**Background**

We make small robot parts and sell them through dealers to schools, laboratories and builders of light arms and camera heads. Their users now put a motor, mechanics and electronics together themselves, and rarely get two joints alike. We need a brushless servo actuator module: one powered rotary joint with its own control electronics, ready to bolt between two links.

**Goals**

- Carry 0.35 kg, link included, centred 100 mm from the axis, with the axis at any angle.
- Give 0.35 N·m rated and 0.6 N·m for a few seconds.
- Reach 380 degrees per second unloaded.
- Turn without end in both directions.
- Keep lost motion at the output under 1 degree.
- Find the output angle within one turn of switching on.
- Let a dealer change the electronics without disturbing the drive, and reach the settings port with the joint mounted.

**Constraints**

- At most 55 mm across, 70 mm long and 200 g.
- 12 V supply, at most 12 W per joint. Joints are chained by a harness with six-way plugs of 1 mm pitch, 1 A a contact, carrying supply and CAN. The host fuses the chain at 2 A.
- Moving link: six M3 screws at 60 degrees on a 22.4 mm circle, and a 7 mm spigot under 6 mm long.
- Fixed link: four M3 screws on a 22 mm square, an 8 mm spigot under 2 mm high, and a 3 mm dowel 11 mm from the axis, midway between two screws.
- Dry indoor use in air up to 40 °C. The load need not be held with the power off.
- 100 joints a year. We are a small precision workshop: no mould tools can be made for this product, and one fitter builds each joint at a bench.

## Design

**What the 100 mm lever asks**

1. **Size the drive for 0.35 N·m, and the bearings for the same moment as tilt.** The payload gives 0.35 × 9.81 × 0.1 = 0.343 N·m. With the axis level this is torque; with the axis upright it tilts the output. The gears must also pass the 0.6 N·m peak. The speed of 380 degrees per second is 63 rpm.

**Getting 24:1 inside a 55 mm circle**

2. **Use a hollow-shaft 2804 gimbal motor on the joint's axis.** It is 34.5 mm across, 15 mm high, and gives about 0.02 N·m for good and 0.036 N·m for seconds. Driving the link directly would need 17 times that torque.

3. **Set the ratio between two limits.** With 76% efficiency and 0.01 N·m of bearing drag, both estimates, torque needs at least 0.36 / (0.02 × 0.76) = 23.7. The motor runs free at about 1,600 rpm, so speed allows at most 1,600 / 63.3 = 25.3.

4. **Use two planetary stages in one ring.**
   - Two plain spur stages of about 5:1 would need an 85-tooth wheel beside a 17-tooth pinion. At module 0.5 that wheel reaches 25.5 + 21.75 = 47 mm from the axis; we have 27.5 mm.
   - One planetary stage loses less, but would still need more than 20:1, which in a 67-tooth ring leaves a sun of three teeth.
   - Two stages with a sun of 17, three planets of 25 and a ring of 67 give (1 + 67/17)² = 24.4.

5. **Run acetal planets between metal suns and an aluminium ring.** Unlike materials run well together in grease. At the peak the first carrier delivers about 0.15 N·m, so each second-stage planet takes 0.15 / 0.00425 / 3 = 12 N from its sun. Over the 5.6 mm always in mesh, its teeth see 12 / (5.6 × 0.5 × 0.34) = 13 MPa. Acetal yields near 60 MPa, but its fatigue when warm is still to be worked out. The first stage carries less, so its planets are 3 mm wide instead of 6 mm. Pins are held at both ends, and the first carrier floats on its teeth so that the planets share the load.

**Keeping the output true to the teeth**

6. **Seat both output bearings in the ring gear itself.** Seats in the printed cap would depend on its dowel holes, which have 0.2 mm of play. The ring therefore carries a barrel with a 37.01 mm seat, turned in one holding with the gear's bore. The two 30 × 37 × 4 bearings sit 4.5 mm apart between centres, so tilt loads each with 0.343 / 0.0045 = 76 N, against a static rating of about 0.9 kN. A wave spring pressed down from 2.2 to 0.8 mm preloads them with 1.4 × 46 = 64 N.

7. **Make flange, journals and second carrier one piece of 6061.** No joint then lies between the planet pins and the link.

8. **Press the ring into the housing and back it with dogs.** It is 0.1 mm tight. Four dogs take the torque if heat loosens the fit.

**Plastics chosen by temperature**

9. **Print the parts that touch the motor in ASA, and the cup and cap in PETG.** Rated current makes 1.5 × 0.33² × 6.3 = 1 W in the windings. The motor's foot is estimated at 78 °C in air of 40 °C, too near PETG's softening point. The cup and cap should stay under 60 °C.

**Knowing the angle without a wire across the joint**

10. **Read the rotor from the board, and mark the output once a turn.** A magnet on the motor's tail turns 1.5 mm above a sensor in the middle of the board. The rotor turns 24.4 times per output turn, so its angle alone cannot place the output. A Hall switch in the cap sees a magnet in the flange. A full encoder up there would need a second board where the bearings and flange leave no room; the switch needs three thin wires, which run down a groove in the fixed housing. Between motor plate and board their lead is folded to keep 20 mm spare, over board parts at most 1 mm high. Without it a new switch could not be soldered on from above, since the wires end 2 mm below the cap's face.

**Electronics that come out from below**

11. **Hang one 44 mm board under the motor plate.** It holds controller, motor driver, CAN and supply. Two six-way sockets back to back pass the chain through; two contacts a pole carry the fused 2 A. The inlet diode stops a sinking load from feeding the supply, so a brake chopper takes up to 2.4 W above 13.5 V.

12. **Let cup and cap fit one way only.** A rib in the cup matches a notch in the board. The cap's holes lie on an uneven pattern, so the switch always meets its wire way.

**Making, at 100 a year without moulds**

- Cup, motor plate, housing and cap: filament prints. The housing's motor seat and ring seat are then bored in line, and the cup's pilot bore and dowel hole are sized.
- Ring gear: turned from tube, notches milled, teeth broached right through. The tooth roots, 34.75 mm across, stay inside the bearing seat, which leaves a shoulder for the lower bearing.
- Output flange and first carrier: turned, then milled. Magnet holder: turned.
- Closing plates and sun hub: laser-cut 6061 sheet, finished in jigs.
- Suns in stainless steel and brass, planets in acetal: turned and hobbed.
- Board: four-layer FR4.
- Bought: motor, bearings, spring, pins, washers, magnets, switch, connectors, board posts, screws and inserts.

**Assembly**

1. Melt in the inserts, bond the dowels and press the switch's lead into its groove.
2. Screw the posts to the motor plate and the plate to the housing, only snug.
3. Fit magnet holder, hub and input sun to the motor. Lower it into its seat, screw it down, then tighten the plate.
4. Press in the ring gear.
5. Build, grease and lower in the first stage, then the output stage with its bearings.
6. Add spring, cap and switch.
7. Fold the switch's lead above the board, screw on the board, push in its two plugs and close the cup with four screws.

For service the cup comes off alone. Both planet stages come out from the top, after the cap.

**Check against the brief**

- Torque: to be tested, since the small margin rests on estimated losses. 0.02 × 24.4 × 0.76 − 0.01 = 0.36 N·m rated, and 0.66 N·m peak from 0.036.
- Payload: to be tested in motion, as it needs nearly all the rated torque, and in a long still hold. There one phase can take twice its average heat, so without easing the load would have to be cut to about 0.25 kg. At rest the controller therefore eases the current to 0.23 A, and raises it again only if the rotor creeps. Gear losses no longer oppose it there, so 0.343 / 24.4 = 0.014 N·m is enough, and the hottest phase makes 0.23² × 6.3 = 0.33 W, a third of the rated 1 W.
- Unloaded speed: to be tested. The motor allows about 390 degrees per second before drag in the gears. At rated torque it falls to roughly 250.
- Endless turning: met; no cable crosses the joint.
- Lost motion: to be tested. Tooth and pin play add up to about 0.6 degrees. If heat frees the ring, the dogs' 0.1 mm play at 18.7 mm radius adds 0.3.
- Output angle within one turn: to be tested. The switch should see about 11 mT and needs 7 mT at most, but steel bearings lie close by.
- Electronics without disturbing the drive: met for the board, to be tested for the index switch, whose lead runs behind the ring gear and motor. Its spare length lets the wires' ends be drawn up 20 − 2 = 18 mm clear of the cap, where a new switch can be soldered on with the drive closed; the lead is then drawn back from below. Whether it slides in its groove has to be tried; if it sticks, the need is missed for the switch and the groove must be widened. The cup's screws lie in the mounting face, so the joint must first leave its fixed link.
- Settings port when mounted: met, through the cup's side.
- Size: met, 50 mm across of 55 and 62.5 mm long of 70.
- Mass: estimated at 155 g, and about 170 g with a solid housing; to be weighed.
- Power: met while the controller keeps the windings to 0.6 A: at most 1.5 × 0.6 × 12 / √3 = 6.2 W, plus about 0.4 W for the board's logic. Three joints at full power draw 3 × 6.6 / 12 = 1.65 A, within the chain's 2 A fuse.
- Links and harness: met. The flange has six M3 on 22.4 mm and a 7 mm bore 6 mm deep; the cup has four M3 on a 22 mm square, an 8 mm bore 2 mm deep and a 3 mm dowel hole at 11 mm; the bus sockets are six-way at 1 mm pitch.
- Air at 40 °C: to be tested, above all the ring's press fit. ASA outgrows aluminium, so the 0.1 mm is gone after about 0.1 / (37.4 × 0.00007) = 38 K, near 58 °C. The dogs still take the torque then, but if the ring proves loose it must be bonded in as well, clear of the switch's lead; the model has no such bond yet.
- 100 a year without moulds, one fitter: met; nothing is moulded, and some 220 working days leave two a joint.

Trade-offs I accept, except where marked open:

- There is no slip clutch, so a hard stop at full speed can strip the second-stage planets. Open: the drive needs a slipping coupling, or the buyer must be asked for soft stops on the links.
- There is no brake and no seal.
- The closing plates keep only 0.9 mm between pin seat and bore, and 0.6 mm at the seat's chamfer.
- Braking without a break would overheat the board for its PETG cup; the thermistor stops the drive first. Also open: the cup must change to ASA, or the buyer must say how long braking lasts.

design.py (build123d, millimetres) builds the pieces and their assembly, and ends with product, the parts list, where each made piece names the folder of its shop programs. Its other words: bodies: what moves as one, the first standing still; joins: how the copies of a body hold; joints: a tree, each at 0 in the pose drawn; couples: gears, screws, belts and cables; cables: drawn only; order: each copy with the way it comes from, and how far; show: about six seconds of the product at work; planet: wheels on a carrier; yearly: how many are made in a year; spec: the ratings, loads, sizes and flows of such a product; drives: what moves each axis; tools: tool points with their payload; tolerances: datums, sizes and fits that matter, by piece. Part 1 of 2:

FILE: design.py
"""Brushless servo actuator module: gimbal motor, 24.4:1 planetary reducer and control board."""
import math

from build123d import *


# Body
BODY_D = 50
BASE_H, PLATE_T, WAIST_H, GEARBOX_H, CAP_H = 15, 2, 18, 16, 10.5
WAIST_D = 41.6
WAIST_BORE = 36.2
SEAM = 0.15  # edge break where two shells meet
LEAD_IN = 0.3
BOSS_D, BOSS_H, BOSS_CONE, BOSS_CIRCLE = 5, 6.4, 2.8, 43.5
BOSS_TIP = 0.4  # the cone's point is one bead wide
TAB_W, TAB_H, TAB_FACE = 8, 5.6, 21.8

# Base cup
WALL, FLOOR = 1.6, 2.5
WINDOW_W, WINDOW_H, NOTCH_W = 22.4, 8, 10.2
NOTCH_WEB = [(0, 1.8), (2.9, 1.1), (4.6, 0)]  # across from the notch's left side, down from the rim
LUG_SIZE, LUG_FACE, LUG_PITCH, LUG_HOLE, LUG_HOLE_Z = 6, 19.2, 16.4, 1.6, 6.7
LUG_T, RIB_W = 2.6, 2.4  # each lug is braced against the mounting boss behind it
COLUMN_D, SPIGOT_D, SPIGOT_H = 5.6, 4, 0.8  # screw columns; two opposite ones carry spigots
SPIGOT_SLOT = 0.6  # one spigot locates the cup in a round pocket of the plate, the other clocks it in a slot this much longer
MOUNT_PITCH, MOUNT_BOSS_D, MOUNT_BOSS_H = 22, 8, 6  # four M3 for the fixed link
MOUNT_PILOT, MOUNT_DOWEL = (8, 2), (3, 3.4)  # diameter, depth: bore and dowel hole that locate the joint on its link
MOUNT_DOWEL_DRILL, MOUNT_WALL = (2.8, 4), 1.6
CUP_KEY_R, CUP_KEY_W, CUP_KEY_ANGLE = 17, 2, 45  # a rib that passes the board one way round only
SERVICE_PORT = (11, 6)  # in the +x wall, for the service plug

# Front cap
CAP_OPENING, CAP_CIRCLE = 31.6, 44.5
CAP_STEP = 360 / 21  # the holes lie on this division, so that the cap fits one way only
CAP_SCREW_ANGLES = [180 + k * CAP_STEP for k in (3, 8, 13, 18)]
DOWEL_ANGLES = [180 + k * CAP_STEP for k in (0, 11)]
DOWEL_CLEAR = 2.2
POCKET_Y, POCKET_L = 16.5, 7.3
POCKET_STEPS = [(13.2, 1), (9.4, 2.5)]  # width, depth
WELL_Y, WELL_W, WELL_L = 21.7, 5, 3  # the index switch passes through it on its lead

# Output flange
FLANGE_D, FLANGE_H, FLANGE_PROUD = 27.4, 3.2, 1
FLANGE_CIRCLE, FLANGE_HOLES, FLANGE_BORE = 22.4, 6, 7
FLANGE_THREAD, FLANGE_THREAD_L, FLANGE_DRILL, FLANGE_DRILL_L = 3, 4.5, 2.5, 6
FLANGE_BORE_L = 6
EDGE = 0.2  # edge break on machined pieces
THREAD_MOUTH = 0.1

# Output bearings 6706
BEARING_BORE, BEARING_OD, BEARING_W = 30, 37, 4
BEARING_LANDS = (31.8, 34.9)  # outside of the inner ring, inside of the outer ring
BALL_D, BALL_PLAY = 2, 0.02
JOURNAL_D, SEAT_D = BEARING_BORE + 0.01, BEARING_OD + 0.01  # k5 and H7: the upper outer ring slides under its spring
COLLAR_D, COLLAR_T = 31.6, 0.5
# The wave spring preloads both rows with 64 N; with the narrowest rings and the deepest cap 45 N remain.
SPRING_OD, SPRING_ID, SPRING_T, SPRING_WAVES = 36.6, 32.6, 0.4, 4
SPRING_FREE, SPRING_FITTED = 2.2, 0.8

# Reducer: two planetary stages in one ring
MODULE, PRESSURE_ANGLE = 0.5, 20
SUN_TEETH, PLANET_TEETH, PLANETS = 17, 25, 3
RING_TEETH = SUN_TEETH + 2 * PLANET_TEETH
STAGE_RATIO = 1 + RING_TEETH / SUN_TEETH
ORBIT = MODULE * (SUN_TEETH + PLANET_TEETH) / 2
SUN_OD, PLANET_OD, RING_ID = MODULE * (SUN_TEETH + 2), 13.4, 32.7
RING_ROOT = MODULE * (RING_TEETH + 2.5)  # inside the bearings' shoulder
BACKLASH = 0.03  # taken off each tooth
FACE_1, FACE_2 = 3, 6
PIN_D, PIN_HOLE, DOWEL_SEAT = 2, 2.03, 2.05  # one reamed size takes the bonded pins and the gears that run on them
PIN_1_L, PIN_2_L, CENTRE_PIN_L, DOWEL_L = 6, 12, 16, 8
WASHER_D, WASHER_BORE, WASHER_T, END_FLOAT = 5, 2.2, 0.3, 0.2
SQUARE, SQUARE_CORNERS, SQUARE_NOSE = 5, 6.6, 4.4
SUN_1_FLATS, SUN_1_NOSE = SQUARE - 0.3, 5.4  # only the pilot centres the input sun; retaining compound fills its square
SUN_2_FLATS = SQUARE + 0.03
HUB_D, HUB_T, HUB_CIRCLE = 16.5, 2, 11
CARRIER_D, CARRIER_T, CARRIER_BOSS_D, CARRIER_BOSS_H = 29.6, 1.7, 10, 2
PILLAR_D, PILLAR_CIRCLE = 5.5, 23.5
CLOSING_D, CLOSING_BORE, CLOSING_T = 31.2, 17.2, 1.5
STAGE_GAP, CARRIER_FLOAT = 0.6, 0.4  # the first carrier stops on its thrust washers before it meets the second
PILOT_D, PILOT_L, SUN_1_SQUARE_L = 3.97, 9, 1.9  # the pilot is bonded over two diameters deep in the motor's shaft
PILLAR_1_H = FACE_1 + 2 * WASHER_T + END_FLOAT
PILLAR_2_H = FACE_2 + 2 * WASHER_T + END_FLOAT
SUN_1_FACE = FACE_1 + 0.8
PILLAR_THREAD_L, PILLAR_DRILL_L = 5.5, 7
PIN_DRILL, PIN_SEAT_L, PIN_END_PLAY = 1.5, 1.1, 0.1  # the seats are stepped, so that each pin is trapped at both ends
PIN_1_SEAT_L = PIN_1_L + PIN_END_PLAY - PILLAR_1_H - PIN_SEAT_L
PIN_2_SEAT_L = PIN_2_L + PIN_END_PLAY - PILLAR_2_H - PIN_SEAT_L
PIN_2_DRILL_L = PIN_2_SEAT_L + 0.6
CENTRE_CLEAR_D, CENTRE_CLEAR_L = 2.5, 1.5  # the centre pin only keeps two washers: the first carrier floats on its teeth

# Ring gear, whose barrel seats both output bearings
RING_OD, RING_PRESS = 37.4, 0.1
BARREL_D, BARREL_BORE = 39, 39.3  # housing and cap stand clear of the barrel
BARREL_FOOT, BARREL_GAP = 1.5, 0.2  # below the bearings' shoulder; under the cap's lip
DOG_W, DOG_H, DOG_PLAY = 4, 1.8, 0.1  # notches in the ring's end, for dogs in the housing
DOG_ANGLES = [45 + 90 * k for k in range(4)]

# Screws and inserts
M2, M2_CLEAR, M2_PRINTED, M2_DRILL, M2_SINK, M2_HEAD = 2, 2.2, 2.3, 1.6, 4.6, 4.48
M2_MEDIUM, M2_COARSE = 2.4, 2.6  # ISO 273, in the motor plate: for its own screws, and for the base screws that pass it
HEAD_SUNK = (M2_SINK - M2_HEAD) / 2
INSERT_L, INSERT_M2_D, INSERT_M3_D = 4, 3, 4
PLATE_INSERT_L, PLATE_SCREW_R, PLATE_SCREW_ANGLES = 3, 17.9, (115, 295)
CAP_SCREW_L, BASE_SCREW_L, SHORT_SCREW_L, POST_SCREW_L = 16, 20, 5, 4

# Gimbal motor 2804, 12 slots and 14 poles
MOTOR_D, MOTOR_H, FOOT_D, FOOT_T = 34.5, 15, 30, 3.5
MOTOR_SCREW, MOTOR_CIRCLES = 2.5, (16, 19)
SHAFT_D, SHAFT_BORE, SHAFT_TAIL = 6, 4, 0.5
SLOTS, POLES = 12, 14
WINDING_OHMS = 12.6  # between leads: even at stall the current stays under the 1 A of the plugs
CORE_D, CORE_BORE, CORE_T, CORE_Z, TOOTH_W = 28, 12, 4, 6, 2.2
COIL_R, COIL_OVERHANG = (8.2, 12.6), 1.5
AIR_GAP, POLE_T, POLE_W, POLE_H = 0.3, 1.5, 5, 5
BACK_IRON_T, BACK_IRON_H = 1, 6  # the steel ring in the aluminium bell, which closes the magnets' flux
BELL_Z, BELL_TOP_T, BELL_BOSS_D, BELL_BOSS_T = 4.5, 2.5, 15.6, 3.5
MOTOR_BEARING_OD, MOTOR_BEARING_W, MOTOR_BEARING_Z = 10, 3, (1, 8)
MOTOR_BEARING_LANDS = (7.2, 8.8)
CLIP_T, CLIP_GROOVE = 0.6, 5.4
FOOT_SEAT_D, FOOT_SEAT_H = FOOT_D + 0.04, 3.7  # bored in the housing in line with the ring gear's seat
MOTOR_CLEAR, PRINT_PLAY = MOTOR_SCREW + 0.2, 0.3

# Angle and index sensing
MAGNET_D, MAGNET_T, MAGNET_SEAT_D, MAGNET_SEAT_L = 6, 2.5, 6.1, 2
SENSOR_H, SENSOR_GAP = 1.1, 1.5
HOLDER_D, HOLDER_STEM_D, HOLDER_STEM_L, HOLDER_CLEAR = 8, 3.96, 4, 9.6
INDEX_D, INDEX_L, INDEX_HOLE, INDEX_COVER = 4, 6, 4.1, 1.5  # 11 mT at the switch, which needs 7 at most
INDEX_SPOT = (0, 10.7)
HALL_BODY, HALL_PITCH, HALL_LEAD, HALL_LEAD_L = (4, 3, 1.5), 1.27, 0.4, 1.5

# Board, sockets and wire ways
BOARD_D, BOARD_T, BOARD_FLAT, BOARD_NOTCH_D = 44, 1.2, 15.9, 7
POST_PITCH, POST_L, POST_FLATS, POST_SUNK = (34, 14), 6, 4, 0.2  # the board hangs under the motor plate
GH = dict(pitch=1.25, margin=4.5, plug=2.5, back=1.6, mouth=2.45, height=4.25, grip=3.2, stand=2.5)  # JST GH
SH = dict(pitch=1.0, margin=3.0, plug=2.0, back=1.7, mouth=2.55, height=2.9, grip=3.0, stand=2.0)  # JST SH
BUS_WAYS, SERVICE_WAYS, LEAD_WAYS = 6, 4, 3
SOCKET_REACH, TONGUE_REACH, TONGUE_MARGIN = 22, 22.6, 0.9  # bus and service plugs have no latch, and end 1 inside the shell
BUS_Y, SERVICE_X = SH["mouth"] - SOCKET_REACH, SOCKET_REACH - SH["mouth"]
MOTOR_SOCKET_X, INDEX_SOCKET_Y = -11, 13  # under the board, open to the hand once the cup is off
LEAD_NOTCH_R, LEAD_NOTCH_W, LEAD_BOW, BOARD_CORNER = 19.8, 5.4, 21, 0.8  # the leads bow out round the board's rim, for slack
PLUG_GRIP = 0.02
PHASE_D, PHASE_BEND, PHASE_X = 0.9, 2.8, -18.8
PHASE_SLOT_X, PHASE_SLOT_W = (-19.7, -14.7), 5.4
KEY_W, KEY_H = 6.4, 4.4  # the tab's key in the waist
SIGNAL_D, SIGNAL_BEND = 0.45, 1.5
GROOVE_Y, GROOVE_D, GROOVE_MOUTH = 19.2, 1.3, 0.8  # open groove in the waist; its lips keep the index lead off the rotor
GROOVE_FLARE, GROOVE_W = (20, 27), 3  # up the housing: here it deepens, behind the ring gear
INDEX_SLOT_Y, INDEX_SLOT = 18.4, (4.8, 3.2)  # in the motor plate; the index plug passes through it
SPARE_Y = 10  # the index lead is folded in to here between plate and board: 20 mm to draw up for a new switch

# Levels above the floor
Z_WAIST = BASE_H + PLATE_T
Z_CAP = Z_WAIST + WAIST_H + GEARBOX_H
Z_TOP = Z_CAP + CAP_H
Z_FACE = Z_TOP + FLANGE_PROUD
Z_ROTOR = Z_WAIST + MOTOR_H
Z_SUN_1 = Z_ROTOR + HUB_T
Z_CARRIER = Z_SUN_1 + SUN_1_FACE + WASHER_T
Z_CLOSING_1 = Z_CARRIER - PILLAR_1_H - CLOSING_T
Z_CLOSING_2 = Z_CARRIER + CARRIER_T + STAGE_GAP
Z_OUTPUT = Z_CLOSING_2 + CLOSING_T + PILLAR_2_H
Z_BEARING_2 = Z_OUTPUT + BEARING_W + COLLAR_T
Z_LIP = Z_BEARING_2 + BEARING_W + SPRING_FITTED
Z_RING = Z_ROTOR + STAGE_GAP
Z_BARREL = Z_OUTPUT - BARREL_FOOT
Z_BOARD_TOP = BASE_H - POST_L
Z_BOARD = Z_BOARD_TOP - BOARD_T
Z_MAGNET = Z_BOARD_TOP + SENSOR_H + SENSOR_GAP
Z_HOLDER = Z_MAGNET + MAGNET_T - MAGNET_SEAT_L
Z_HALL = Z_TOP - POCKET_STEPS[-1][1]
OUTPUT_H = Z_FACE - Z_OUTPUT
RING_H, RING_FACE = Z_LIP - BARREL_GAP - Z_RING, Z_OUTPUT - Z_RING
HOLDER_H = Z_WAIST - SHAFT_TAIL - Z_HOLDER
SUN_2_SQUARE_L = CARRIER_T + CARRIER_BOSS_H
SUN_2_FACE = Z_OUTPUT - CARRIER_FLOAT - WASHER_T - Z_CARRIER - SUN_2_SQUARE_L

UP = (Align.CENTER, Align.CENTER, Align.MIN)
DOWN = (Align.CENTER, Align.CENTER, Align.MAX)


def polar(radius, angle):
    return (radius * math.cos(math.radians(angle)), radius * math.sin(math.radians(angle)))


def grid(pitch_x, pitch_y):
    return [(i * pitch_x / 2, j * pitch_y / 2) for i in (-1, 1) for j in (-1, 1)]


def at_level(spots, z):
    return [(x, y, z) for x, y in spots]


PLANET_ANGLES = [k * 360 / PLANETS for k in range(PLANETS)]
PIN_SPOTS = [polar(ORBIT, a) for a in PLANET_ANGLES]
PILLAR_SPOTS = [polar(PILLAR_CIRCLE / 2, a + 180 / PLANETS) for a in PLANET_ANGLES]
FLANGE_SPOTS = [polar(FLANGE_CIRCLE / 2, k * 360 / FLANGE_HOLES) for k in range(FLANGE_HOLES)]
BOSS_SPOTS = [polar(BOSS_CIRCLE / 2, 45 + 90 * k) for k in range(4)]
SPIGOT_SPOTS = [polar(BOSS_CIRCLE / 2, CUP_KEY_ANGLE + turn) for turn in (0, 180)]
CAP_SCREW_SPOTS = [polar(CAP_CIRCLE / 2, a) for a in CAP_SCREW_ANGLES]
DOWEL_SPOTS = [polar(CAP_CIRCLE / 2, a) for a in DOWEL_ANGLES]
HUB_SPOTS = [polar(HUB_CIRCLE / 2, 90 * k) for k in range(4)]
MOTOR_SPOTS = [polar(MOTOR_CIRCLES[k % 2] / 2, 45 + 90 * k) for k in range(4)]
MOUNT_SPOTS = grid(MOUNT_PITCH, MOUNT_PITCH)
MOUNT_DOWEL_SPOT = (MOUNT_PITCH / 2, 0)
POST_SPOTS = grid(*POST_PITCH)
PLATE_SPOTS = [polar(PLATE_SCREW_R, a) for a in PLATE_SCREW_ANGLES]


def socket_width(series, ways):
    return (ways - 1) * series["pitch"] + series["margin"]


def gear_outline(teeth, tip_d, thinning):
    """Involute spur teeth with one tooth on +x; the roots are rounded below the base circle."""
    pitch_r, alpha = MODULE * teeth / 2, math.radians(PRESSURE_ANGLE)
    root_r = RING_ID / 2 if teeth == RING_TEETH else pitch_r - 1.25 * MODULE
    base_r = pitch_r * math.cos(alpha)

    def half_angle(r):
        roll = math.acos(min(base_r / r, 1))
        at_pitch = (math.pi * MODULE / 2 - thinning) / (2 * pitch_r)
        return math.degrees(at_pitch + math.tan(alpha) - alpha - math.tan(roll) + roll)

    start_r, tip_r, step = max(base_r, root_r), tip_d / 2, 360 / teeth
    radii = (start_r, start_r + 0.4 * (tip_r - start_r), tip_r)
    edges = []
    for middle in (k * step for k in range(teeth)):
        for side in (-1, 1):
            edges.append(Edge.make_three_point_arc(*(polar(r, middle + side * half_angle(r)) for r in radii)))
        tip, foot = half_angle(tip_r), half_angle(start_r)
        edges.append(Edge.make_three_point_arc(*(polar(tip_r, middle + a) for a in (-tip, 0, tip))))
        edges.append(Edge.make_three_point_arc(polar(start_r, middle + foot), polar(root_r, middle + step / 2),
                                               polar(start_r, middle + step - foot)))
    return Face(Wire(edges))


def rims(part, diameter, *levels):
    """The edges of that diameter about the axis, at those heights."""
    return [e for e in part.edges().filter_by(GeomType.CIRCLE)
            if abs(2 * e.radius - diameter) < 1e-4 and math.hypot(e.arc_center.X, e.arc_center.Y) < 1e-4
            and any(abs(e.arc_center.Z - z) < 1e-4 for z in levels)]


def drill_point(diameter):
    return diameter / 2 / math.tan(math.radians(59))


def blind_hole(mouth, *steps):
    """A hole down from z = 0: a chamfer, steps of (diameter, depth), and the drill's point."""
    outline, top = [(0, 0), (steps[0][0] / 2 + mouth, 0)], mouth
    for diameter, depth in steps:
        outline += [(diameter / 2, -top), (diameter / 2, -depth)]
        top = depth
    outline.append((0, -top - drill_point(steps[-1][0])))
    return Solid.revolve(Plane.XZ * Face(Wire.make_polygon(outline)), 360, Axis.Z)


def from_below(spots, z=0):
    """Places for holes that enter a face which looks down."""
    return [Location((x, y, z), (180, 0, 0)) for x, y in spots]


# ---------------------------------------------------------------- shells

def make_base_cup():
    with BuildPart() as cup:
        Cylinder(BODY_D / 2, BASE_H, align=UP)
        chamfer(rims(cup.part, BODY_D, 0, BASE_H), SEAM)
        with Locations((0, 0, FLOOR)):
            Cylinder(BODY_D / 2 - WALL, BASE_H, align=UP, mode=Mode.SUBTRACT)
        # window for the bus plugs, with its notch
        with BuildSketch(Plane.XZ.offset(LUG_FACE)):
            with Locations((0, FLOOR + WINDOW_H / 2)):
                Rectangle(WINDOW_W, WINDOW_H)
            web = [(x - NOTCH_W / 2, BASE_H - drop) for x, drop in reversed(NOTCH_WEB)]
            Polygon((-NOTCH_W / 2, FLOOR), (NOTCH_W / 2, FLOOR), (NOTCH_W / 2, BASE_H), *web, align=None)
        extrude(amount=BODY_D / 2, mode=Mode.SUBTRACT)
        # lugs for the harness's strain relief
        with BuildSketch(Plane.XZ.offset(LUG_FACE)):
            with Locations((-LUG_PITCH / 2, 0), (LUG_PITCH / 2, 0)):
                with Locations((0, FLOOR + LUG_SIZE / 2)):
                    Rectangle(LUG_SIZE, LUG_SIZE)
                with Locations((0, LUG_HOLE_Z)):
                    Circle(LUG_HOLE / 2, mode=Mode.SUBTRACT)
        extrude(amount=-LUG_T)
        with Locations(*at_level(BOSS_SPOTS, FLOOR)):
            Cylinder(COLUMN_D / 2, BASE_H - FLOOR, align=UP)
        with Locations(*at_level(SPIGOT_SPOTS, BASE_H)):
            Cylinder(SPIGOT_D / 2, SPIGOT_H, align=UP)
        chamfer(cup.edges().group_by(Axis.Z)[-1], LEAD_IN)
        with Locations(*from_below(BOSS_SPOTS)):
            CounterSinkHole(M2_PRINTED / 2, M2_SINK / 2, BASE_H + SPIGOT_H, 90)
        # key rib on one column
        with PolarLocations(CUP_KEY_R, 1, CUP_KEY_ANGLE):
            Box((BOSS_CIRCLE - SPIGOT_D) / 2 - CUP_KEY_R, CUP_KEY_W, BASE_H - PRINT_PLAY, align=(Align.MIN, Align.CENTER, Align.MIN))
        # bosses for the fixed link's screws
        with Locations(*MOUNT_SPOTS):
            Cylinder(MOUNT_BOSS_D / 2, MOUNT_BOSS_H, align=UP)
        with Locations(*[(side * (LUG_PITCH + LUG_SIZE - RIB_W) / 2, -LUG_FACE) for side in (-1, 1)]):
            Box(RIB_W, LUG_FACE - MOUNT_PITCH / 2, MOUNT_BOSS_H - 0.4, align=(Align.CENTER, Align.MIN, Align.MIN))
        with Locations(*from_below(MOUNT_SPOTS)):
            CounterSinkHole(INSERT_M3_D / 2, INSERT_M3_D / 2 + LEAD_IN, INSERT_L + 1, 90)
        # pilot bore and dowel hole for the fixed link
        Cylinder(MOUNT_PILOT[0] / 2 + MOUNT_WALL, MOUNT_PILOT[1] + MOUNT_WALL, align=UP)
        with Locations(MOUNT_DOWEL_SPOT):
            Cylinder(MOUNT_DOWEL[0] / 2 + MOUNT_WALL, MOUNT_DOWEL_DRILL[1] + MOUNT_WALL, align=UP)
        Cylinder(MOUNT_PILOT[0] / 2, MOUNT_PILOT[1], align=UP, mode=Mode.SUBTRACT)
        chamfer(rims(cup.part, MOUNT_PILOT[0], 0), LEAD_IN)
        with Locations(*from_below([MOUNT_DOWEL_SPOT])):
            for diameter, depth in (MOUNT_DOWEL, MOUNT_DOWEL_DRILL):
                CounterSinkHole(diameter / 2, diameter / 2 + LEAD_IN, depth, 90)
        # port for the service plug
        with Locations((BODY_D / 2, 0, Z_BOARD_TOP + SH["height"] / 2)):
            Box(4 * WALL, *SERVICE_PORT, mode=Mode.SUBTRACT)
    return cup.part


def make_motor_plate():
    with BuildPart() as plate:
        Cylinder(BODY_D / 2, PLATE_T, align=UP)
        chamfer(rims(plate.part, BODY_D, 0), SEAM)
        # the tab covers the phase leads, and its key clocks the housing
        with BuildSketch(Plane.XY.offset(PLATE_T)):
            with Locations((-TAB_FACE, 0)):
                Rectangle(TAB_FACE / 2, TAB_W, align=(Align.MIN, Align.CENTER))
            Circle((WAIST_D + PRINT_PLAY) / 2, mode=Mode.SUBTRACT)
        extrude(amount=TAB_H)
        with Locations((-TAB_FACE, 0, PLATE_T)):
            Box(TAB_FACE + PHASE_SLOT_X[0], KEY_W, KEY_H, align=(Align.MIN, Align.CENTER, Align.MIN))
        with BuildSketch():
            Circle(HOLDER_CLEAR / 2)
            with Locations(*MOTOR_SPOTS):
                Circle(MOTOR_CLEAR / 2)
            with Locations(*BOSS_SPOTS):
                Circle(M2_COARSE / 2)
            with Locations(*PLATE_SPOTS):
                Circle(M2_MEDIUM / 2)
            with Locations((sum(PHASE_SLOT_X) / 2, 0)):
                Rectangle(PHASE_SLOT_X[1] - PHASE_SLOT_X[0], PHASE_SLOT_W)
            with Locations((0, INDEX_SLOT_Y)):
                Rectangle(*INDEX_SLOT)
        extrude(amount=PLATE_T, mode=Mode.SUBTRACT)
        # pocket and slot for the cup's spigots
        pocket = SPIGOT_D + PRINT_PLAY
        with BuildSketch():
            with Locations(SPIGOT_SPOTS[0]):
                Circle(pocket / 2)
            with Locations(SPIGOT_SPOTS[1]):
                SlotOverall(pocket + SPIGOT_SLOT, pocket, CUP_KEY_ANGLE)
        extrude(amount=SPIGOT_H + PRINT_PLAY, mode=Mode.SUBTRACT)
        # screws for the board's posts, sunk under the waist's rim
        with Locations(*at_level(POST_SPOTS, PLATE_T - POST_SUNK)):
            Cylinder(M2_SINK / 2, POST_SUNK, align=UP, mode=Mode.SUBTRACT)
            CounterSinkHole(M2_PRINTED / 2, M2_SINK / 2, PLATE_T, 90)
    return plate.part


def make_gear_housing():
    top, barrel, bore = WAIST_H + GEARBOX_H, Z_BARREL - Z_WAIST, RING_OD - RING_PRESS
    floor, dogs = Z_RING - PRINT_PLAY - Z_WAIST, Z_RING + DOG_H - Z_WAIST
    with BuildPart() as housing:
        with BuildSketch(Plane.XZ):
            Polygon((FOOT_SEAT_D / 2, 0), (WAIST_D / 2, 0), (WAIST_D / 2, WAIST_H), (BODY_D / 2, WAIST_H), (BODY_D / 2, top),
                    (BARREL_BORE / 2, top), (BARREL_BORE / 2, barrel), (bore / 2, barrel), (bore / 2, dogs), (WAIST_BORE / 2, dogs),
                    (WAIST_BORE / 2, FOOT_SEAT_H), (FOOT_SEAT_D / 2, FOOT_SEAT_H), align=None)
        revolve(axis=Axis.Z)
        chamfer(rims(housing.part, BODY_D, top), SEAM)
        chamfer(rims(housing.part, BARREL_BORE, top) + rims(housing.part, bore, barrel) + rims(housing.part, FOOT_SEAT_D, FOOT_SEAT_H), LEAD_IN)
        # room for the ring's notched end, between four dogs
        with BuildSketch(Plane.XY.offset(floor)):
            Circle((RING_OD + PRINT_PLAY) / 2)
            with PolarLocations(RING_OD / 2, len(DOG_ANGLES), DOG_ANGLES[0]):
                Rectangle(DOG_W, DOG_W - DOG_PLAY, mode=Mode.SUBTRACT)
        extrude(amount=dogs - floor, mode=Mode.SUBTRACT)
        with Locations((0, 0, dogs)):
            Cylinder(bore / 2, PRINT_PLAY, align=DOWN, mode=Mode.SUBTRACT)
        with Locations(*BOSS_SPOTS):
            Cylinder(BOSS_D / 2, BOSS_H, align=UP)
            with Locations((0, 0, BOSS_H)):
                Cone(BOSS_D / 2, BOSS_TIP / 2, BOSS_CONE, align=UP)
        with Locations(*from_below(BOSS_SPOTS)):
            CounterSinkHole(INSERT_M2_D / 2, INSERT_M2_D / 2 + LEAD_IN, INSERT_L + 1, 90)
        with Locations(*from_below(PLATE_SPOTS)):
            CounterSinkHole(INSERT_M2_D / 2, INSERT_M2_D / 2 + LEAD_IN, FOOT_SEAT_H, 90)
        with Locations(*at_level(CAP_SCREW_SPOTS, top)):
            CounterSinkHole(INSERT_M2_D / 2, INSERT_M2_D / 2 + LEAD_IN, CAP_SCREW_L - CAP_H + 1.5, 90)
        with Locations(*at_level(DOWEL_SPOTS, top)):
            CounterSinkHole(DOWEL_SEAT / 2, DOWEL_SEAT / 2 + LEAD_IN, DOWEL_L / 2, 90)
        # notch for the tab's key and the phase leads
        with Locations((-WAIST_D / 2, 0)):
            Box(WAIST_D - FOOT_D + 2, KEY_W + PRINT_PLAY, KEY_H + PRINT_PLAY, align=UP, mode=Mode.SUBTRACT)
        # groove for the index lead, open to the inside from end to end
        with BuildSketch():
            with Locations((0, GROOVE_Y)):
                Circle(GROOVE_D / 2)
                Rectangle(GROOVE_MOUTH, GROOVE_Y, align=(Align.CENTER, Align.MAX))
            Rectangle(GROOVE_W, WAIST_BORE / 2 - EDGE, align=(Align.CENTER, Align.MIN))
        extrude(amount=GROOVE_FLARE[0], mode=Mode.SUBTRACT)
        with BuildSketch(Plane.YZ):
            Polygon((0, GROOVE_FLARE[0]), (GROOVE_Y + GROOVE_D / 2, GROOVE_FLARE[0]), (WELL_Y + WELL_L / 2, GROOVE_FLARE[1]),
                    (WELL_Y + WELL_L / 2, top), (0, top), align=None)
        extrude(amount=GROOVE_W / 2, both=True, mode=Mode.SUBTRACT)
    return housing.part


def make_front_cap():
    with BuildPart() as cap:
        Cylinder(BODY_D / 2, CAP_H, align=UP)
        Cylinder(CAP_OPENING / 2, CAP_H, align=UP, mode=Mode.SUBTRACT)
        # room for the ring gear's barrel; the lip over it bears on the wave spring
        Cylinder(BARREL_BORE / 2, Z_LIP - Z_CAP, align=UP, mode=Mode.SUBTRACT)
        chamfer(rims(cap.part, BODY_D, 0), SEAM)
        chamfer(rims(cap.part, BARREL_BORE, 0), LEAD_IN)
        with Locations(*at_level(CAP_SCREW_SPOTS, CAP_H)):
            CounterSinkHole(M2_PRINTED / 2, M2_SINK / 2, CAP_H, 90)
        with Locations(*from_below(DOWEL_SPOTS)):
            CounterSinkHole(DOWEL_CLEAR / 2, DOWEL_CLEAR / 2 + LEAD_IN, CAP_H, 90)
        # stepped pocket for the index switch
        with Locations((0, POCKET_Y + POCKET_L / 2, CAP_H)):
            for width, depth in POCKET_STEPS:
                Box(width, POCKET_L, depth, align=DOWN, mode=Mode.SUBTRACT)
        with Locations((0, WELL_Y)):
            Box(WELL_W, WELL_L, CAP_H, align=UP, mode=Mode.SUBTRACT)
            Box(WELL_W, WELL_Y, Z_LIP - Z_CAP, align=(Align.CENTER, Align.MAX, Align.MIN), mode=Mode.SUBTRACT)
    return cap.part


# ---------------------------------------------------------------- reducer

def ring_spaces():
    return gear_outline(RING_TEETH, RING_ROOT, -BACKLASH)


def make_ring_gear():
    """The teeth of both stages and the seat of both output bearings; z = 0 is the notched end."""
    barrel = Z_BARREL - Z_RING
    with BuildPart() as gear:
        with BuildSketch(Plane.XZ):
            Polygon((RING_ID / 2, 0), (RING_OD / 2, 0), (RING_OD / 2, barrel), (BARREL_D / 2, barrel), (BARREL_D / 2, RING_H),
                    (SEAT_D / 2, RING_H), (SEAT_D / 2, RING_FACE), (RING_ID / 2, RING_FACE), align=None)
        revolve(axis=Axis.Z)
        chamfer(rims(gear.part, SEAT_D, RING_H) + rims(gear.part, RING_ID, RING_FACE) + rims(gear.part, RING_OD, 0), LEAD_IN)
        chamfer(rims(gear.part, BARREL_D, RING_H), EDGE)
        with PolarLocations(RING_OD / 2, len(DOG_ANGLES), DOG_ANGLES[0]):
            Box(2 * DOG_W, DOG_W, DOG_H, align=UP, mode=Mode.SUBTRACT)
        extrude(ring_spaces(), amount=RING_FACE, dir=(0, 0, 1), mode=Mode.SUBTRACT)
    return gear.part


def make_output_flange():
    """Flange, bearing journals and second carrier in one; z = 0 is the carrier's face."""
    shoulder = OUTPUT_H - FLANGE_H
    with BuildPart() as flange:
        Cylinder(JOURNAL_D / 2, shoulder, align=UP)
        Cylinder(FLANGE_D / 2, OUTPUT_H, align=UP)
        with Locations((0, 0, BEARING_W)):
            Cylinder(COLLAR_D / 2, COLLAR_T, align=UP)
        with Locations((0, 0, OUTPUT_H)):
            Cylinder(FLANGE_BORE / 2, FLANGE_BORE_L, align=DOWN, mode=Mode.SUBTRACT)
        chamfer(rims(flange.part, FLANGE_D, OUTPUT_H) + rims(flange.part, FLANGE_BORE, OUTPUT_H), EDGE)
        chamfer(rims(flange.part, JOURNAL_D, 0, shoulder), LEAD_IN)
        with Locations(*PILLAR_SPOTS):
            Cylinder(PILLAR_D / 2, PILLAR_2_H, align=DOWN)
        with Locations(*at_level(FLANGE_SPOTS, OUTPUT_H)):
            add(blind_hole(THREAD_MOUTH, (FLANGE_THREAD, FLANGE_THREAD_L), (FLANGE_DRILL, FLANGE_DRILL_L)), mode=Mode.SUBTRACT)
        with Locations(*from_below(PILLAR_SPOTS, -PILLAR_2_H)):
            add(blind_hole(THREAD_MOUTH, (M2, PILLAR_THREAD_L), (M2_DRILL, PILLAR_DRILL_L)), mode=Mode.SUBTRACT)
        with Locations(*from_below(PIN_SPOTS)):
            add(blind_hole(LEAD_IN, (PIN_HOLE, PIN_2_SEAT_L), (PIN_DRILL, PIN_2_DRILL_L)), mode=Mode.SUBTRACT)
        with Locations(*from_below([(0, 0)])):
            add(blind_hole(LEAD_IN, (CENTRE_CLEAR_D, CENTRE_CLEAR_L)), mode=Mode.SUBTRACT)
        with Locations(*from_below([INDEX_SPOT])):
            CounterSinkHole(INDEX_HOLE / 2, INDEX_HOLE / 2 + LEAD_IN, OUTPUT_H - INDEX_COVER, 90)
    return flange.part


def make_first_carrier():
    """z = 0 is the face over the planets."""
    with BuildPart() as carrier:
        Cylinder(CARRIER_D / 2, CARRIER_T, align=UP)
        Cylinder(CARRIER_BOSS_D / 2, SUN_2_SQUARE_L, align=UP)
        chamfer(rims(carrier.part, CARRIER_D, CARRIER_T) + rims(carrier.part, CARRIER_BOSS_D, SUN_2_SQUARE_L), EDGE)
        with Locations(*PILLAR_SPOTS):
            Cylinder(PILLAR_D / 2, PILLAR_1_H, align=DOWN)
        Box(SQUARE, SQUARE, SUN_2_SQUARE_L, align=UP, mode=Mode.SUBTRACT)
        with Locations(*from_below(PIN_SPOTS)):
            CounterSinkHole(PIN_HOLE / 2, PIN_HOLE / 2 + LEAD_IN, PIN_1_SEAT_L, 90)
            Hole(PIN_DRILL / 2, CARRIER_T)
        with Locations(*from_below(PILLAR_SPOTS, -PILLAR_1_H)):
            CounterSinkHole(M2 / 2, M2 / 2 + THREAD_MOUTH, PILLAR_1_H + CARRIER_T, 90)
    return carrier.part


def make_closing_plate():
    with BuildPart() as plate:
        with BuildSketch():
            Circle(CLOSING_D / 2)
            Circle(CLOSING_BORE / 2, mode=Mode.SUBTRACT)
        extrude(amount=CLOSING_T)
        with Locations(*at_level(PIN_SPOTS, CLOSING_T)):
            CounterSinkHole(PIN_HOLE / 2, PIN_HOLE / 2 + LEAD_IN, PIN_SEAT_L, 90)
            Hole(PIN_DRILL / 2, CLOSING_T)
        with Locations(*from_below(PILLAR_SPOTS)):
            CounterSinkHole(M2_CLEAR / 2, M2_SINK / 2, CLOSING_T, 90)
    return plate.part


def make_sun_hub():
    with BuildPart() as hub:
        with BuildSketch():
            Circle(HUB_D / 2)
            Rectangle(SQUARE, SQUARE, mode=Mode.SUBTRACT)
        extrude(amount=HUB_T)
        with Locations((0, 0, HUB_T)):
            CounterSinkHole(SQUARE / 2 - EDGE, SQUARE / 2 + LEAD_IN, HUB_T, 90)
        with Locations(*at_level(HUB_SPOTS, HUB_T)):
            CounterSinkHole(M2_CLEAR / 2, M2_SINK / 2, HUB_T, 90)
    return hub.part


def spur_gear(teeth, outside, face_width):
    """Teeth on a blank that is chamfered at both ends, so that they slide into mesh."""
    with BuildPart() as gear:
        Cylinder(outside / 2, face_width, align=UP)
        chamfer(rims(gear.part, outside, 0, face_width), LEAD_IN)
        extrude(gear_outline(teeth, outside + MODULE / 2, BACKLASH), amount=face_width, dir=(0, 0, 1), mode=Mode.INTERSECT)
    return gear.part


def make_input_sun():
    """z = 0 is the shoulder under the teeth; the pilot centres it in the motor's hollow shaft."""
    with BuildPart() as sun:
        Cylinder(SQUARE_CORNERS / 2, SUN_1_SQUARE_L, align=DOWN)
        chamfer(rims(sun.part, SQUARE_CORNERS, -SUN_1_SQUARE_L), (SQUARE_CORNERS - SUN_1_NOSE) / 2)
        Box(SUN_1_FLATS, SUN_1_FLATS, SUN_1_SQUARE_L, align=DOWN, mode=Mode.INTERSECT)
        Cylinder(PILOT_D / 2, HUB_T + PILOT_L, align=DOWN)
        chamfer(rims(sun.part, PILOT_D, -HUB_T - PILOT_L), LEAD_IN)
        add(spur_gear(SUN_TEETH, SUN_OD, SUN_1_FACE))
        Hole(PIN_HOLE / 2)
        chamfer(rims(sun.part, PIN_HOLE, -HUB_T - PILOT_L, SUN_1_FACE), LEAD_IN)
    return sun.part


def make_second_sun():
    """z = 0 is the shoulder under the teeth; the square has a conical nose to start it in the carrier."""
    with BuildPart() as sun:
        Cylinder(SQUARE_CORNERS / 2, SUN_2_SQUARE_L, align=DOWN)
        chamfer(rims(sun.part, SQUARE_CORNERS, -SUN_2_SQUARE_L), (SQUARE_CORNERS - SQUARE_NOSE) / 2)
        Box(SUN_2_FLATS, SUN_2_FLATS, SUN_2_SQUARE_L, align=DOWN, mode=Mode.INTERSECT)
        add(spur_gear(SUN_TEETH, SUN_OD, SUN_2_FACE))
        Hole(CENTRE_CLEAR_D / 2)
        chamfer(rims(sun.part, CENTRE_CLEAR_D, -SUN_2_SQUARE_L, SUN_2_FACE), LEAD_IN)
    return sun.part


def planet(face_width):
    with BuildPart() as gear:
        add(spur_gear(PLANET_TEETH, PLANET_OD, face_width))
        Hole(PIN_HOLE / 2)
        chamfer(rims(gear.part, PIN_HOLE, 0, face_width), LEAD_IN)
    return gear.part


def make_first_planet():
    return planet(FACE_1)


def make_second_planet():
    return planet(FACE_2)


def make_magnet_holder():
    with BuildPart() as holder:
        Cylinder(HOLDER_D / 2, HOLDER_H, align=UP)
        Cylinder(HOLDER_STEM_D / 2, HOLDER_H + HOLDER_STEM_L, align=UP)
        Cylinder(MAGNET_SEAT_D / 2, MAGNET_SEAT_L, align=UP, mode=Mode.SUBTRACT)
        chamfer(rims(holder.part, HOLDER_STEM_D, HOLDER_H + HOLDER_STEM_L) + rims(holder.part, MAGNET_SEAT_D, 0), LEAD_IN)
        chamfer(rims(holder.part, HOLDER_D, 0), EDGE)
    return holder.part


def make_control_board():
    with BuildPart() as board:
        with BuildSketch() as outline:
            Circle(BOARD_D / 2)
            with Locations((0, -BOARD_FLAT)):
                Rectangle(BOARD_D, BOARD_D, align=(Align.CENTER, Align.MAX), mode=Mode.SUBTRACT)
            # tongues bring the bus sockets to the window and the service socket to its port
            for angle, ways in ((-90, BUS_WAYS), (0, SERVICE_WAYS)):
                RectangleRounded(TONGUE_REACH, socket_width(SH, ways) + 2 * TONGUE_MARGIN, BOARD_CORNER, angle, (Align.MIN, Align.CENTER))
            fillet([v for v in outline.vertices() if abs(v.Y + BOARD_FLAT) < 1e-4], BOARD_CORNER)
            # notches for the cup's columns and key, and for the two leads
            with Locations(*BOSS_SPOTS):
                Circle(BOARD_NOTCH_D / 2, mode=Mode.SUBTRACT)
            with PolarLocations(CUP_KEY_R - PRINT_PLAY - EDGE, 1, CUP_KEY_ANGLE):
                RectangleRounded(BOARD_NOTCH_D, CUP_KEY_W + 2 * PRINT_PLAY + EDGE, BOARD_CORNER, align=(Align.MIN, Align.CENTER), mode=Mode.SUBTRACT)
            with PolarLocations(LEAD_NOTCH_R, 2, 90, 180):
                RectangleRounded(LEAD_NOTCH_W, LEAD_NOTCH_W, BOARD_CORNER, align=(Align.MIN, Align.CENTER), mode=Mode.SUBTRACT)
            with Locations(*POST_SPOTS):
                Circle(M2_CLEAR / 2, mode=Mode.SUBTRACT)
        extrude(amount=BOARD_T)
    return board.part


# ---------------------------------------------------------------- bought: motor and bearings

def ring(outside, inside, height, edge=0):
    with BuildPart() as part:
        Cylinder(outside / 2, height, align=UP)
        if edge:
            chamfer(rims(part.part, outside, 0, height), edge)
        if inside:
            Hole(inside / 2)
    return part.part


def outer_ring(outside, lands, width):
    """The outer ring with its balls and shields."""
    with BuildPart() as part:
        add(ring(outside, lands[1], width, EDGE))
        with Locations((0, 0, EDGE)):
            add(ring(lands[1], lands[0] + 0.1, width - 2 * EDGE))
    return part.part


def make_bearing_inner():
    with BuildPart() as part:
        add(ring(BEARING_LANDS[0], BEARING_BORE, BEARING_W))
        chamfer(rims(part.part, BEARING_BORE, 0, BEARING_W), EDGE)
        with Locations((0, 0, BEARING_W / 2)):
            Torus(sum(BEARING_LANDS) / 4, BALL_D / 2 + BALL_PLAY, mode=Mode.SUBTRACT)
    return part.part


def make_bearing_outer():
    """Its row of balls runs in the inner ring's groove."""
    with BuildPart() as part:
        add(outer_ring(BEARING_OD, BEARING_LANDS, BEARING_W))
        with Locations((0, 0, BEARING_W / 2)):
            Torus(sum(BEARING_LANDS) / 4, BALL_D / 2)
    return part.part


def make_wave_spring():
    """Pressed down to its fitted height."""
    swing, points = (SPRING_FITTED - SPRING_T) / 2, 8 * SPRING_WAVES
    wave = [(k * 360 / points, swing * (1 - math.cos(2 * math.pi * SPRING_WAVES * k / points))) for k in range(points)]
    edges = [Edge.make_spline([(*polar(diameter / 2, a), z) for a, z in wave], periodic=True) for diameter in (SPRING_ID, SPRING_OD)]
    with BuildPart() as spring:
        add(Solid.extrude(Face.make_surface_from_curves(*edges), (0, 0, SPRING_T)))
    return spring.part


def make_motor_stator():
    """The foot, with the tube that holds the core and both bearings."""
    top = MOTOR_BEARING_Z[1] + MOTOR_BEARING_W
    with BuildPart() as foot:
        Cylinder(FOOT_D / 2, FOOT_T, align=UP)
        Cylinder(CORE_BORE / 2, top, align=UP)
        Hole(MOTOR_BEARING_LANDS[1] / 2)
        Cylinder(MOTOR_BEARING_OD / 2, MOTOR_BEARING_Z[0] + MOTOR_BEARING_W, align=UP, mode=Mode.SUBTRACT)
        with Locations((0, 0, top)):
            Cylinder(MOTOR_BEARING_OD / 2, MOTOR_BEARING_W, align=DOWN, mode=Mode.SUBTRACT)
        with Locations(*MOTOR_SPOTS):
            Cylinder(MOTOR_SCREW / 2, FOOT_T, align=UP, mode=Mode.SUBTRACT)
        with Locations((-FOOT_D / 2, 0)):
            Box(FOOT_D - 2 * COIL_R[0] - 1, PHASE_SLOT_W - 1, FOOT_T, align=UP, mode=Mode.SUBTRACT)
    return foot.part


def make_motor_core():
    with BuildPart() as core:
        with BuildSketch():
            Circle(CORE_D / 2)
            Circle(CORE_D / 2 - 1, mode=Mode.SUBTRACT)
            with PolarLocations(CORE_D / 2, SLOTS, 180 / SLOTS):
                Rectangle(3, 1.6, mode=Mode.SUBTRACT)
            with PolarLocations(0, SLOTS):
                Rectangle(CORE_D / 2 - 0.5, TOOTH_W, align=(Align.MIN, Align.CENTER))
            Circle(COIL_R[0] - 0.4)
            Circle(CORE_BORE / 2, mode=Mode.SUBTRACT)
        extrude(amount=CORE_T)
    return core.part


def make_motor_coil():
    sides = [(r, r * math.tan(math.pi / SLOTS) - 0.2) for r in COIL_R]
    with BuildPart() as coil:
        with BuildSketch(Plane.XY.offset(-COIL_OVERHANG)):
            Polygon(*[(r, -w) for r, w in sides], *reversed(sides), align=None)
        extrude(amount=CORE_T + 2 * COIL_OVERHANG)
        fillet([e for e in coil.edges() if COIL_R[0] + 1 < e.center().X < COIL_R[1] - 1], 1)
        Box(CORE_D, TOOTH_W, CORE_T, align=UP, mode=Mode.SUBTRACT)
    return coil.part


def make_motor_back_iron():
    bore = CORE_D + 2 * (AIR_GAP + POLE_T)
    return ring(bore + 2 * BACK_IRON_T, bore, BACK_IRON_H)


def make_motor_rotor():
    """The bell with its hollow shaft; z = 0 is the underside of the foot."""
    with BuildPart() as bell:
        with Locations((0, 0, MOTOR_H)):
            Cylinder(MOTOR_D / 2, MOTOR_H - BELL_Z, align=DOWN)
        chamfer(rims(bell.part, MOTOR_D, MOTOR_H), 1.5)
        Cylinder(CORE_D / 2 + AIR_GAP + POLE_T, MOTOR_H - BELL_TOP_T, align=UP, mode=Mode.SUBTRACT)
        with Locations((0, 0, BELL_Z)):
            add(make_motor_back_iron(), mode=Mode.SUBTRACT)
        with Locations((0, 0, MOTOR_H)):
            Cylinder(BELL_BOSS_D / 2, BELL_BOSS_T, align=DOWN)
            Cylinder(MOTOR_BEARING_LANDS[0] / 2, MOTOR_H - MOTOR_BEARING_Z[1] - MOTOR_BEARING_W, align=DOWN)
            Cylinder(SHAFT_D / 2, MOTOR_H + SHAFT_TAIL, align=DOWN)
            with PolarLocations(CORE_D / 2 - 2, POLES // 2):
                Cylinder(2, BELL_TOP_T, align=DOWN, mode=Mode.SUBTRACT)
            with Locations(*HUB_SPOTS):
                Cylinder(M2 / 2, BELL_BOSS_T, align=DOWN, mode=Mode.SUBTRACT)
        Hole(SHAFT_BORE / 2)
        with Locations((0, 0, MOTOR_BEARING_Z[0] - CLIP_T)):
            add(ring(SHAFT_D, CLIP_GROOVE, CLIP_T), mode=Mode.SUBTRACT)
    return bell.part


def make_motor_magnet():
    inner = CORE_D / 2 + AIR_GAP
    with BuildPart() as pole:
        with BuildSketch():
            Circle(inner + POLE_T)
            Circle(inner, mode=Mode.SUBTRACT)
            Rectangle(MOTOR_D, POLE_W, align=(Align.MIN, Align.CENTER), mode=Mode.INTERSECT)
        extrude(amount=POLE_H)
    return pole.part


def make_motor_clip():
    return ring(MOTOR_BEARING_LANDS[0], CLIP_GROOVE, CLIP_T)


def make_motor_bearing_inner():
    return ring(MOTOR_BEARING_LANDS[0], SHAFT_D, MOTOR_BEARING_W)


def make_motor_bearing_outer():
    return outer_ring(MOTOR_BEARING_OD, MOTOR_BEARING_LANDS, MOTOR_BEARING_W)


# ---------------------------------------------------------------- bought: fasteners

def shank(diameter, length):
    with BuildPart() as part:
        Cylinder(diameter / 2, length, align=DOWN)
        chamfer(rims(part.part, diameter, -length), diameter / 10)
    return part.part


def hex_socket(across_flats, top):
    with BuildSketch(Plane.XY.offset(top)) as socket:
        RegularPolygon(across_flats / 2, 6, major_radius=False)
    return socket.sketch


def make_countersunk_screw(length):
    """ISO 10642 M2."""
    with BuildPart() as screw:
        add(shank(M2, length))
        Cone(M2 / 2, M2_HEAD / 2, (M2_HEAD - M2) / 2, align=DOWN)
        extrude(hex_socket(1.3, 0), amount=-0.9, mode=Mode.SUBTRACT)
    return screw.part


def make_motor_screw():
    """ISO 7380 M2.5."""
    with BuildPart() as screw:
        add(shank(MOTOR_SCREW, SHORT_SCREW_L))
        Cylinder(2.35, 1.4, align=UP)
        fillet(rims(screw.part, 4.7, 1.4), 1.2)
        extrude(hex_socket(1.5, 1.4), amount=-0.9, mode=Mode.SUBTRACT)
    return screw.part


def make_pan_screw(length):
    """ISO 7045 M2."""
    with BuildPart() as screw:
        add(shank(M2, length))
        Cylinder(2, 1.6, align=UP)
        fillet(rims(screw.part, 4, 1.6), 0.8)
        with Locations((0, 0, 1.6)):
            for turn in (0, 90):
                Box(2, 0.5, 0.9, rotation=(0, 0, turn), align=DOWN, mode=Mode.SUBTRACT)
    return screw.part


def make_insert(outside, length=INSERT_L):
    with BuildPart() as insert:
        Cylinder(outside / 2, length, align=DOWN)
        Hole((outside - 1) / 2)
    return insert.part


def make_board_post():
    with BuildPart() as post:
        with BuildSketch():
            RegularPolygon(POST_FLATS / 2, 6, major_radius=False)
            Circle(M2 / 2, mode=Mode.SUBTRACT)
        extrude(amount=POST_L)
    return post.part


def make_pin(length):
    return ring(PIN_D, 0, length, EDGE)


def make_thrust_washer():
    return ring(WASHER_D, WASHER_BORE, WASHER_T)


def make_magnet(diameter, height):
    return ring(diameter, 0, height, 0.15)


# ---------------------------------------------------------------- bought: sensor and connectors

HALL_Y = POCKET_Y + EDGE + HALL_BODY[1] / 2

def make_index_switch():
    """Flat TO-92 case; seen on its chamfered face, legs down, they are supply, ground and output from the left.
    They are cropped, and soldered to the lead's wires under sleeves."""
    with BuildPart() as switch:
        Box(*HALL_BODY, align=UP)
        chamfer(switch.edges().group_by(Axis.Z)[-1].filter_by(Axis.Y), 0.6)
        with Locations(*[(k * HALL_PITCH, HALL_BODY[1] / 2, HALL_BODY[2] / 2) for k in (-1, 0, 1)]):
            Box(HALL_LEAD, HALL_LEAD_L, HALL_LEAD, align=(Align.CENTER, Align.MIN, Align.CENTER))
    return switch.part


def plug_section(series, ways, oversize=0):
    """The keyed outline that a plug shares with its socket, in the socket's mouth."""
    width, height = (ways - 1) * series["pitch"] + series["plug"], series["height"]
    with BuildSketch(Plane.XZ.offset(series["mouth"])) as section:
        with Locations((0, height / 2)):
            Rectangle(width + oversize, height - 1.2 + oversize)
        with Locations((-width / 2, 0.6), (width / 2, 0.6)):
            Rectangle(0.8, 1, mode=Mode.SUBTRACT)
    return section.sketch


def make_socket(series, ways):
    """Side-entry header on z = 0, open toward -y."""
    with BuildPart() as socket:
        with Locations((0, series["back"])):
            Box(socket_width(series, ways), series["back"] + series["mouth"], series["height"],
                align=(Align.CENTER, Align.MAX, Align.MIN))
        extrude(plug_section(series, ways), amount=series["grip"], dir=(0, 1, 0), mode=Mode.SUBTRACT)
    return socket.part


def make_plug(series, ways):
    with BuildPart() as plug:
        extrude(plug_section(series, ways, PLUG_GRIP), amount=series["grip"], dir=(0, 1, 0))
        with Locations((0, -series["mouth"], series["height"] / 2)):
            Box((ways - 1) * series["pitch"] + series["plug"], series["stand"], series["height"] - 0.4,
                align=(Align.CENTER, Align.MAX, Align.CENTER))
    return plug.part


UNDER_BOARD = Rot(0, 180, 0)
MOTOR_SOCKET = Location((MOTOR_SOCKET_X, 0, Z_BOARD), (0, 0, -90)) * UNDER_BOARD
INDEX_SOCKET = Location((0, INDEX_SOCKET_Y, Z_BOARD), (0, 0, 180)) * UNDER_BOARD
SERVICE_SOCKET = Location((SERVICE_X, 0, Z_BOARD_TOP), (0, 0, 90))


def phase_lead(y):
    """From the windings, out through the foot, down behind the tab and round the board's rim to the motor plug."""
    coil, plug = Z_WAIST + CORE_Z - COIL_OVERHANG, Z_BOARD - GH["height"] / 2
    start, rear, level = -sum(COIL_R) / 2, MOTOR_SOCKET_X - GH["mouth"] - GH["stand"], coil - PHASE_BEND
    way = [((start, coil), (0, -1)), ((start - PHASE_BEND, level), (-1, 0)), ((PHASE_X + PHASE_BEND, level), (-1, 0)),
           ((PHASE_X, level - PHASE_BEND), (0, -1)), ((-LEAD_BOW, plug + PHASE_BEND), (0, -1)),
           ((PHASE_BEND - LEAD_BOW, plug), (1, 0)), ((rear, plug), (1, 0))]
    return [["frame", [x, y, z], [dx, 0, dz]] for (x, z), (dx, dz) in way]


def index_wire(k):
    """From a leg of the index switch, down the well, bundled through the groove, folded above the board, and round its rim to the index plug."""
    leg, tip = Z_HALL + HALL_BODY[2] / 2, HALL_Y + HALL_BODY[1] / 2 + HALL_LEAD_L
    plug, rear, x = Z_BOARD - SH["height"] / 2, INDEX_SOCKET_Y + SH["mouth"] + SH["stand"], k * SH["pitch"]
    dx, dy = polar(0.6 * SIGNAL_D, 90 - 120 * k)
    down = [(k * HALL_PITCH, tip + SIGNAL_BEND, leg - SIGNAL_BEND), (x, WELL_Y, Z_CAP), (x, WELL_Y, Z_WAIST + GROOVE_FLARE[1]),
            (dx, GROOVE_Y + dy, Z_WAIST + GROOVE_FLARE[0]), (dx, GROOVE_Y + dy, Z_WAIST), (dx, GROOVE_Y + dy, BASE_H)]
    upper, lower = BASE_H - SIGNAL_BEND, Z_BOARD_TOP + SIGNAL_BEND
    fold = [((dx, GROOVE_Y - SIGNAL_BEND, upper - dy), (0, -1, 0)), ((x, SPARE_Y, upper), (0, -1, 0)),
            ((x, SPARE_Y - (upper - lower) / 2, (upper + lower) / 2), (0, 0, -1)),
            ((x, SPARE_Y, lower), (0, 1, 0)), ((x, LEAD_BOW - SIGNAL_BEND, lower), (0, 1, 0))]
    rim = [(x, LEAD_BOW, Z_BOARD_TOP), (x, LEAD_BOW, plug + SIGNAL_BEND)]
    return [["frame", [k * HALL_PITCH, tip, leg], [0, 1, 0]], *[["frame", list(p), [0, 0, -1]] for p in down],
            *[["frame", list(p), list(way)] for p, way in fold], *[["frame", list(p), [0, 0, -1]] for p in rim],
            *[["frame", [x, y, plug], [0, -1, 0]] for y in (LEAD_BOW - SIGNAL_BEND, rear)]]


def planet_places(z):
    """Each planet is turned as if it had rolled round the ring from +x."""
    return [Location((*polar(ORBIT, a), z), (0, 0, a * (1 - RING_TEETH / PLANET_TEETH))) for a in PLANET_ANGLES]


def copies(name, first, last=None):
    return [f"{name}-{k}" for k in (range(first, last + 1) if last else range(1, first + 1))]


if __name__ == "__main__":
    short_screw, washer, closing_plate = make_countersunk_screw(SHORT_SCREW_L), make_thrust_washer(), make_closing_plate()
    cap_screw, base_screw = make_countersunk_screw(CAP_SCREW_L), make_countersunk_screw(BASE_SCREW_L)
    motor_screw, board_screw, plate_screw = make_motor_screw(), make_pan_screw(POST_SCREW_L), make_pan_screw(SHORT_SCREW_L)
    post, post_screw = make_board_post(), make_countersunk_screw(POST_SCREW_L)
    insert, mount_insert, plate_insert = make_insert(INSERT_M2_D), make_insert(INSERT_M3_D), make_insert(INSERT_M2_D, PLATE_INSERT_L)
    short_pin, long_pin, dowel = make_pin(PIN_1_L), make_pin(PIN_2_L), make_pin(DOWEL_L)
    first_planet, second_planet = make_first_planet(), make_second_planet()
    coil, pole, bus_socket = make_motor_coil(), make_motor_magnet(), make_socket(SH, BUS_WAYS)
    motor_inner, motor_outer = make_motor_bearing_inner(), make_motor_bearing_outer()
    inner, outer = make_bearing_inner(), make_bearing_outer()
    z_planet_1, z_planet_2 = Z_CARRIER - (PILLAR_1_H + FACE_1) / 2, Z_OUTPUT - (PILLAR_2_H + FACE_2) / 2
    z_sun_2 = Z_CARRIER + SUN_2_SQUARE_L
    washer_levels = (Z_CARRIER - WASHER_T, Z_CLOSING_1 + CLOSING_T, Z_OUTPUT - WASHER_T, Z_CLOSING_2 + CLOSING_T)
    assembly = Compound(children=[
        Location((0, 0, 0)) * make_base_cup(),  # Base cup-1
        Location((0, 0, BASE_H)) * make_motor_plate(),  # Motor plate-1
        Location((0, 0, Z_WAIST)) * make_gear_housing(),  # Gear housing-1
        Location((0, 0, Z_CAP)) * make_front_cap(),  # Front cap-1
        Location((0, 0, Z_RING)) * make_ring_gear(),  # Ring gear-1
        Location((0, 0, Z_OUTPUT)) * make_output_flange(),  # Output flange-1
        *[Location((0, 0, z)) * inner for z in (Z_OUTPUT, Z_BEARING_2)],  # Output bearing inner
        *[Location((0, 0, z)) * outer for z in (Z_OUTPUT, Z_BEARING_2)],  # Output bearing outer
        Location((0, 0, Z_BEARING_2 + BEARING_W)) * make_wave_spring(),  # Wave spring-1
        Location((0, 0, Z_CARRIER)) * make_first_carrier(),  # First carrier-1
        *[Location((0, 0, z)) * closing_plate for z in (Z_CLOSING_1, Z_CLOSING_2)],  # Closing plate
        Location((0, 0, Z_ROTOR)) * make_sun_hub(),  # Sun hub-1
        Location((0, 0, Z_SUN_1)) * make_input_sun(),  # Input sun gear-1
        Location((0, 0, z_sun_2)) * make_second_sun(),  # Second sun gear-1
        *[p * first_planet for p in planet_places(z_planet_1)],  # First planet gear
        *[p * second_planet for p in planet_places(z_planet_2)],  # Second planet gear
        *[Location(p) * short_pin for p in at_level(PIN_SPOTS, Z_CARRIER + PIN_1_SEAT_L - PIN_1_L)],  # First planet pin
        *[Location(p) * long_pin for p in at_level(PIN_SPOTS, Z_OUTPUT + PIN_2_SEAT_L - PIN_2_L)],  # Second planet pin
        Location((0, 0, Z_OUTPUT + 1 - CENTRE_PIN_L)) * make_pin(CENTRE_PIN_L),  # Centre pin-1
        *[Location(p) * washer for z in washer_levels for p in at_level(PIN_SPOTS, z)],  # Thrust washer
        *[Location((0, 0, z)) * washer for z in (Z_CARRIER - WASHER_T, z_sun_2 + SUN_2_FACE)],  # Thrust washer
        *[p * short_screw for z in (Z_CLOSING_1, Z_CLOSING_2) for p in from_below(PILLAR_SPOTS, z + HEAD_SUNK)],  # Carrier screw
        *[Location(p) * short_screw for p in at_level(HUB_SPOTS, Z_SUN_1 - HEAD_SUNK)],  # Hub screw
        Location((0, 0, Z_WAIST)) * make_motor_stator(),  # Motor stator-1
        Location((0, 0, Z_WAIST + CORE_Z)) * make_motor_core(),  # Motor core-1
        *[Location((0, 0, Z_WAIST + CORE_Z), (0, 0, k * 360 / SLOTS)) * coil for k in range(SLOTS)],  # Motor coil
        Location((0, 0, Z_WAIST)) * make_motor_rotor(),  # Motor rotor-1
        Location((0, 0, Z_WAIST + BELL_Z)) * make_motor_back_iron(),  # Motor back iron-1
        *[Location((0, 0, Z_WAIST + CORE_Z + (CORE_T - POLE_H) / 2), (0, 0, k * 360 / POLES)) * pole for k in range(POLES)],  # Motor magnet
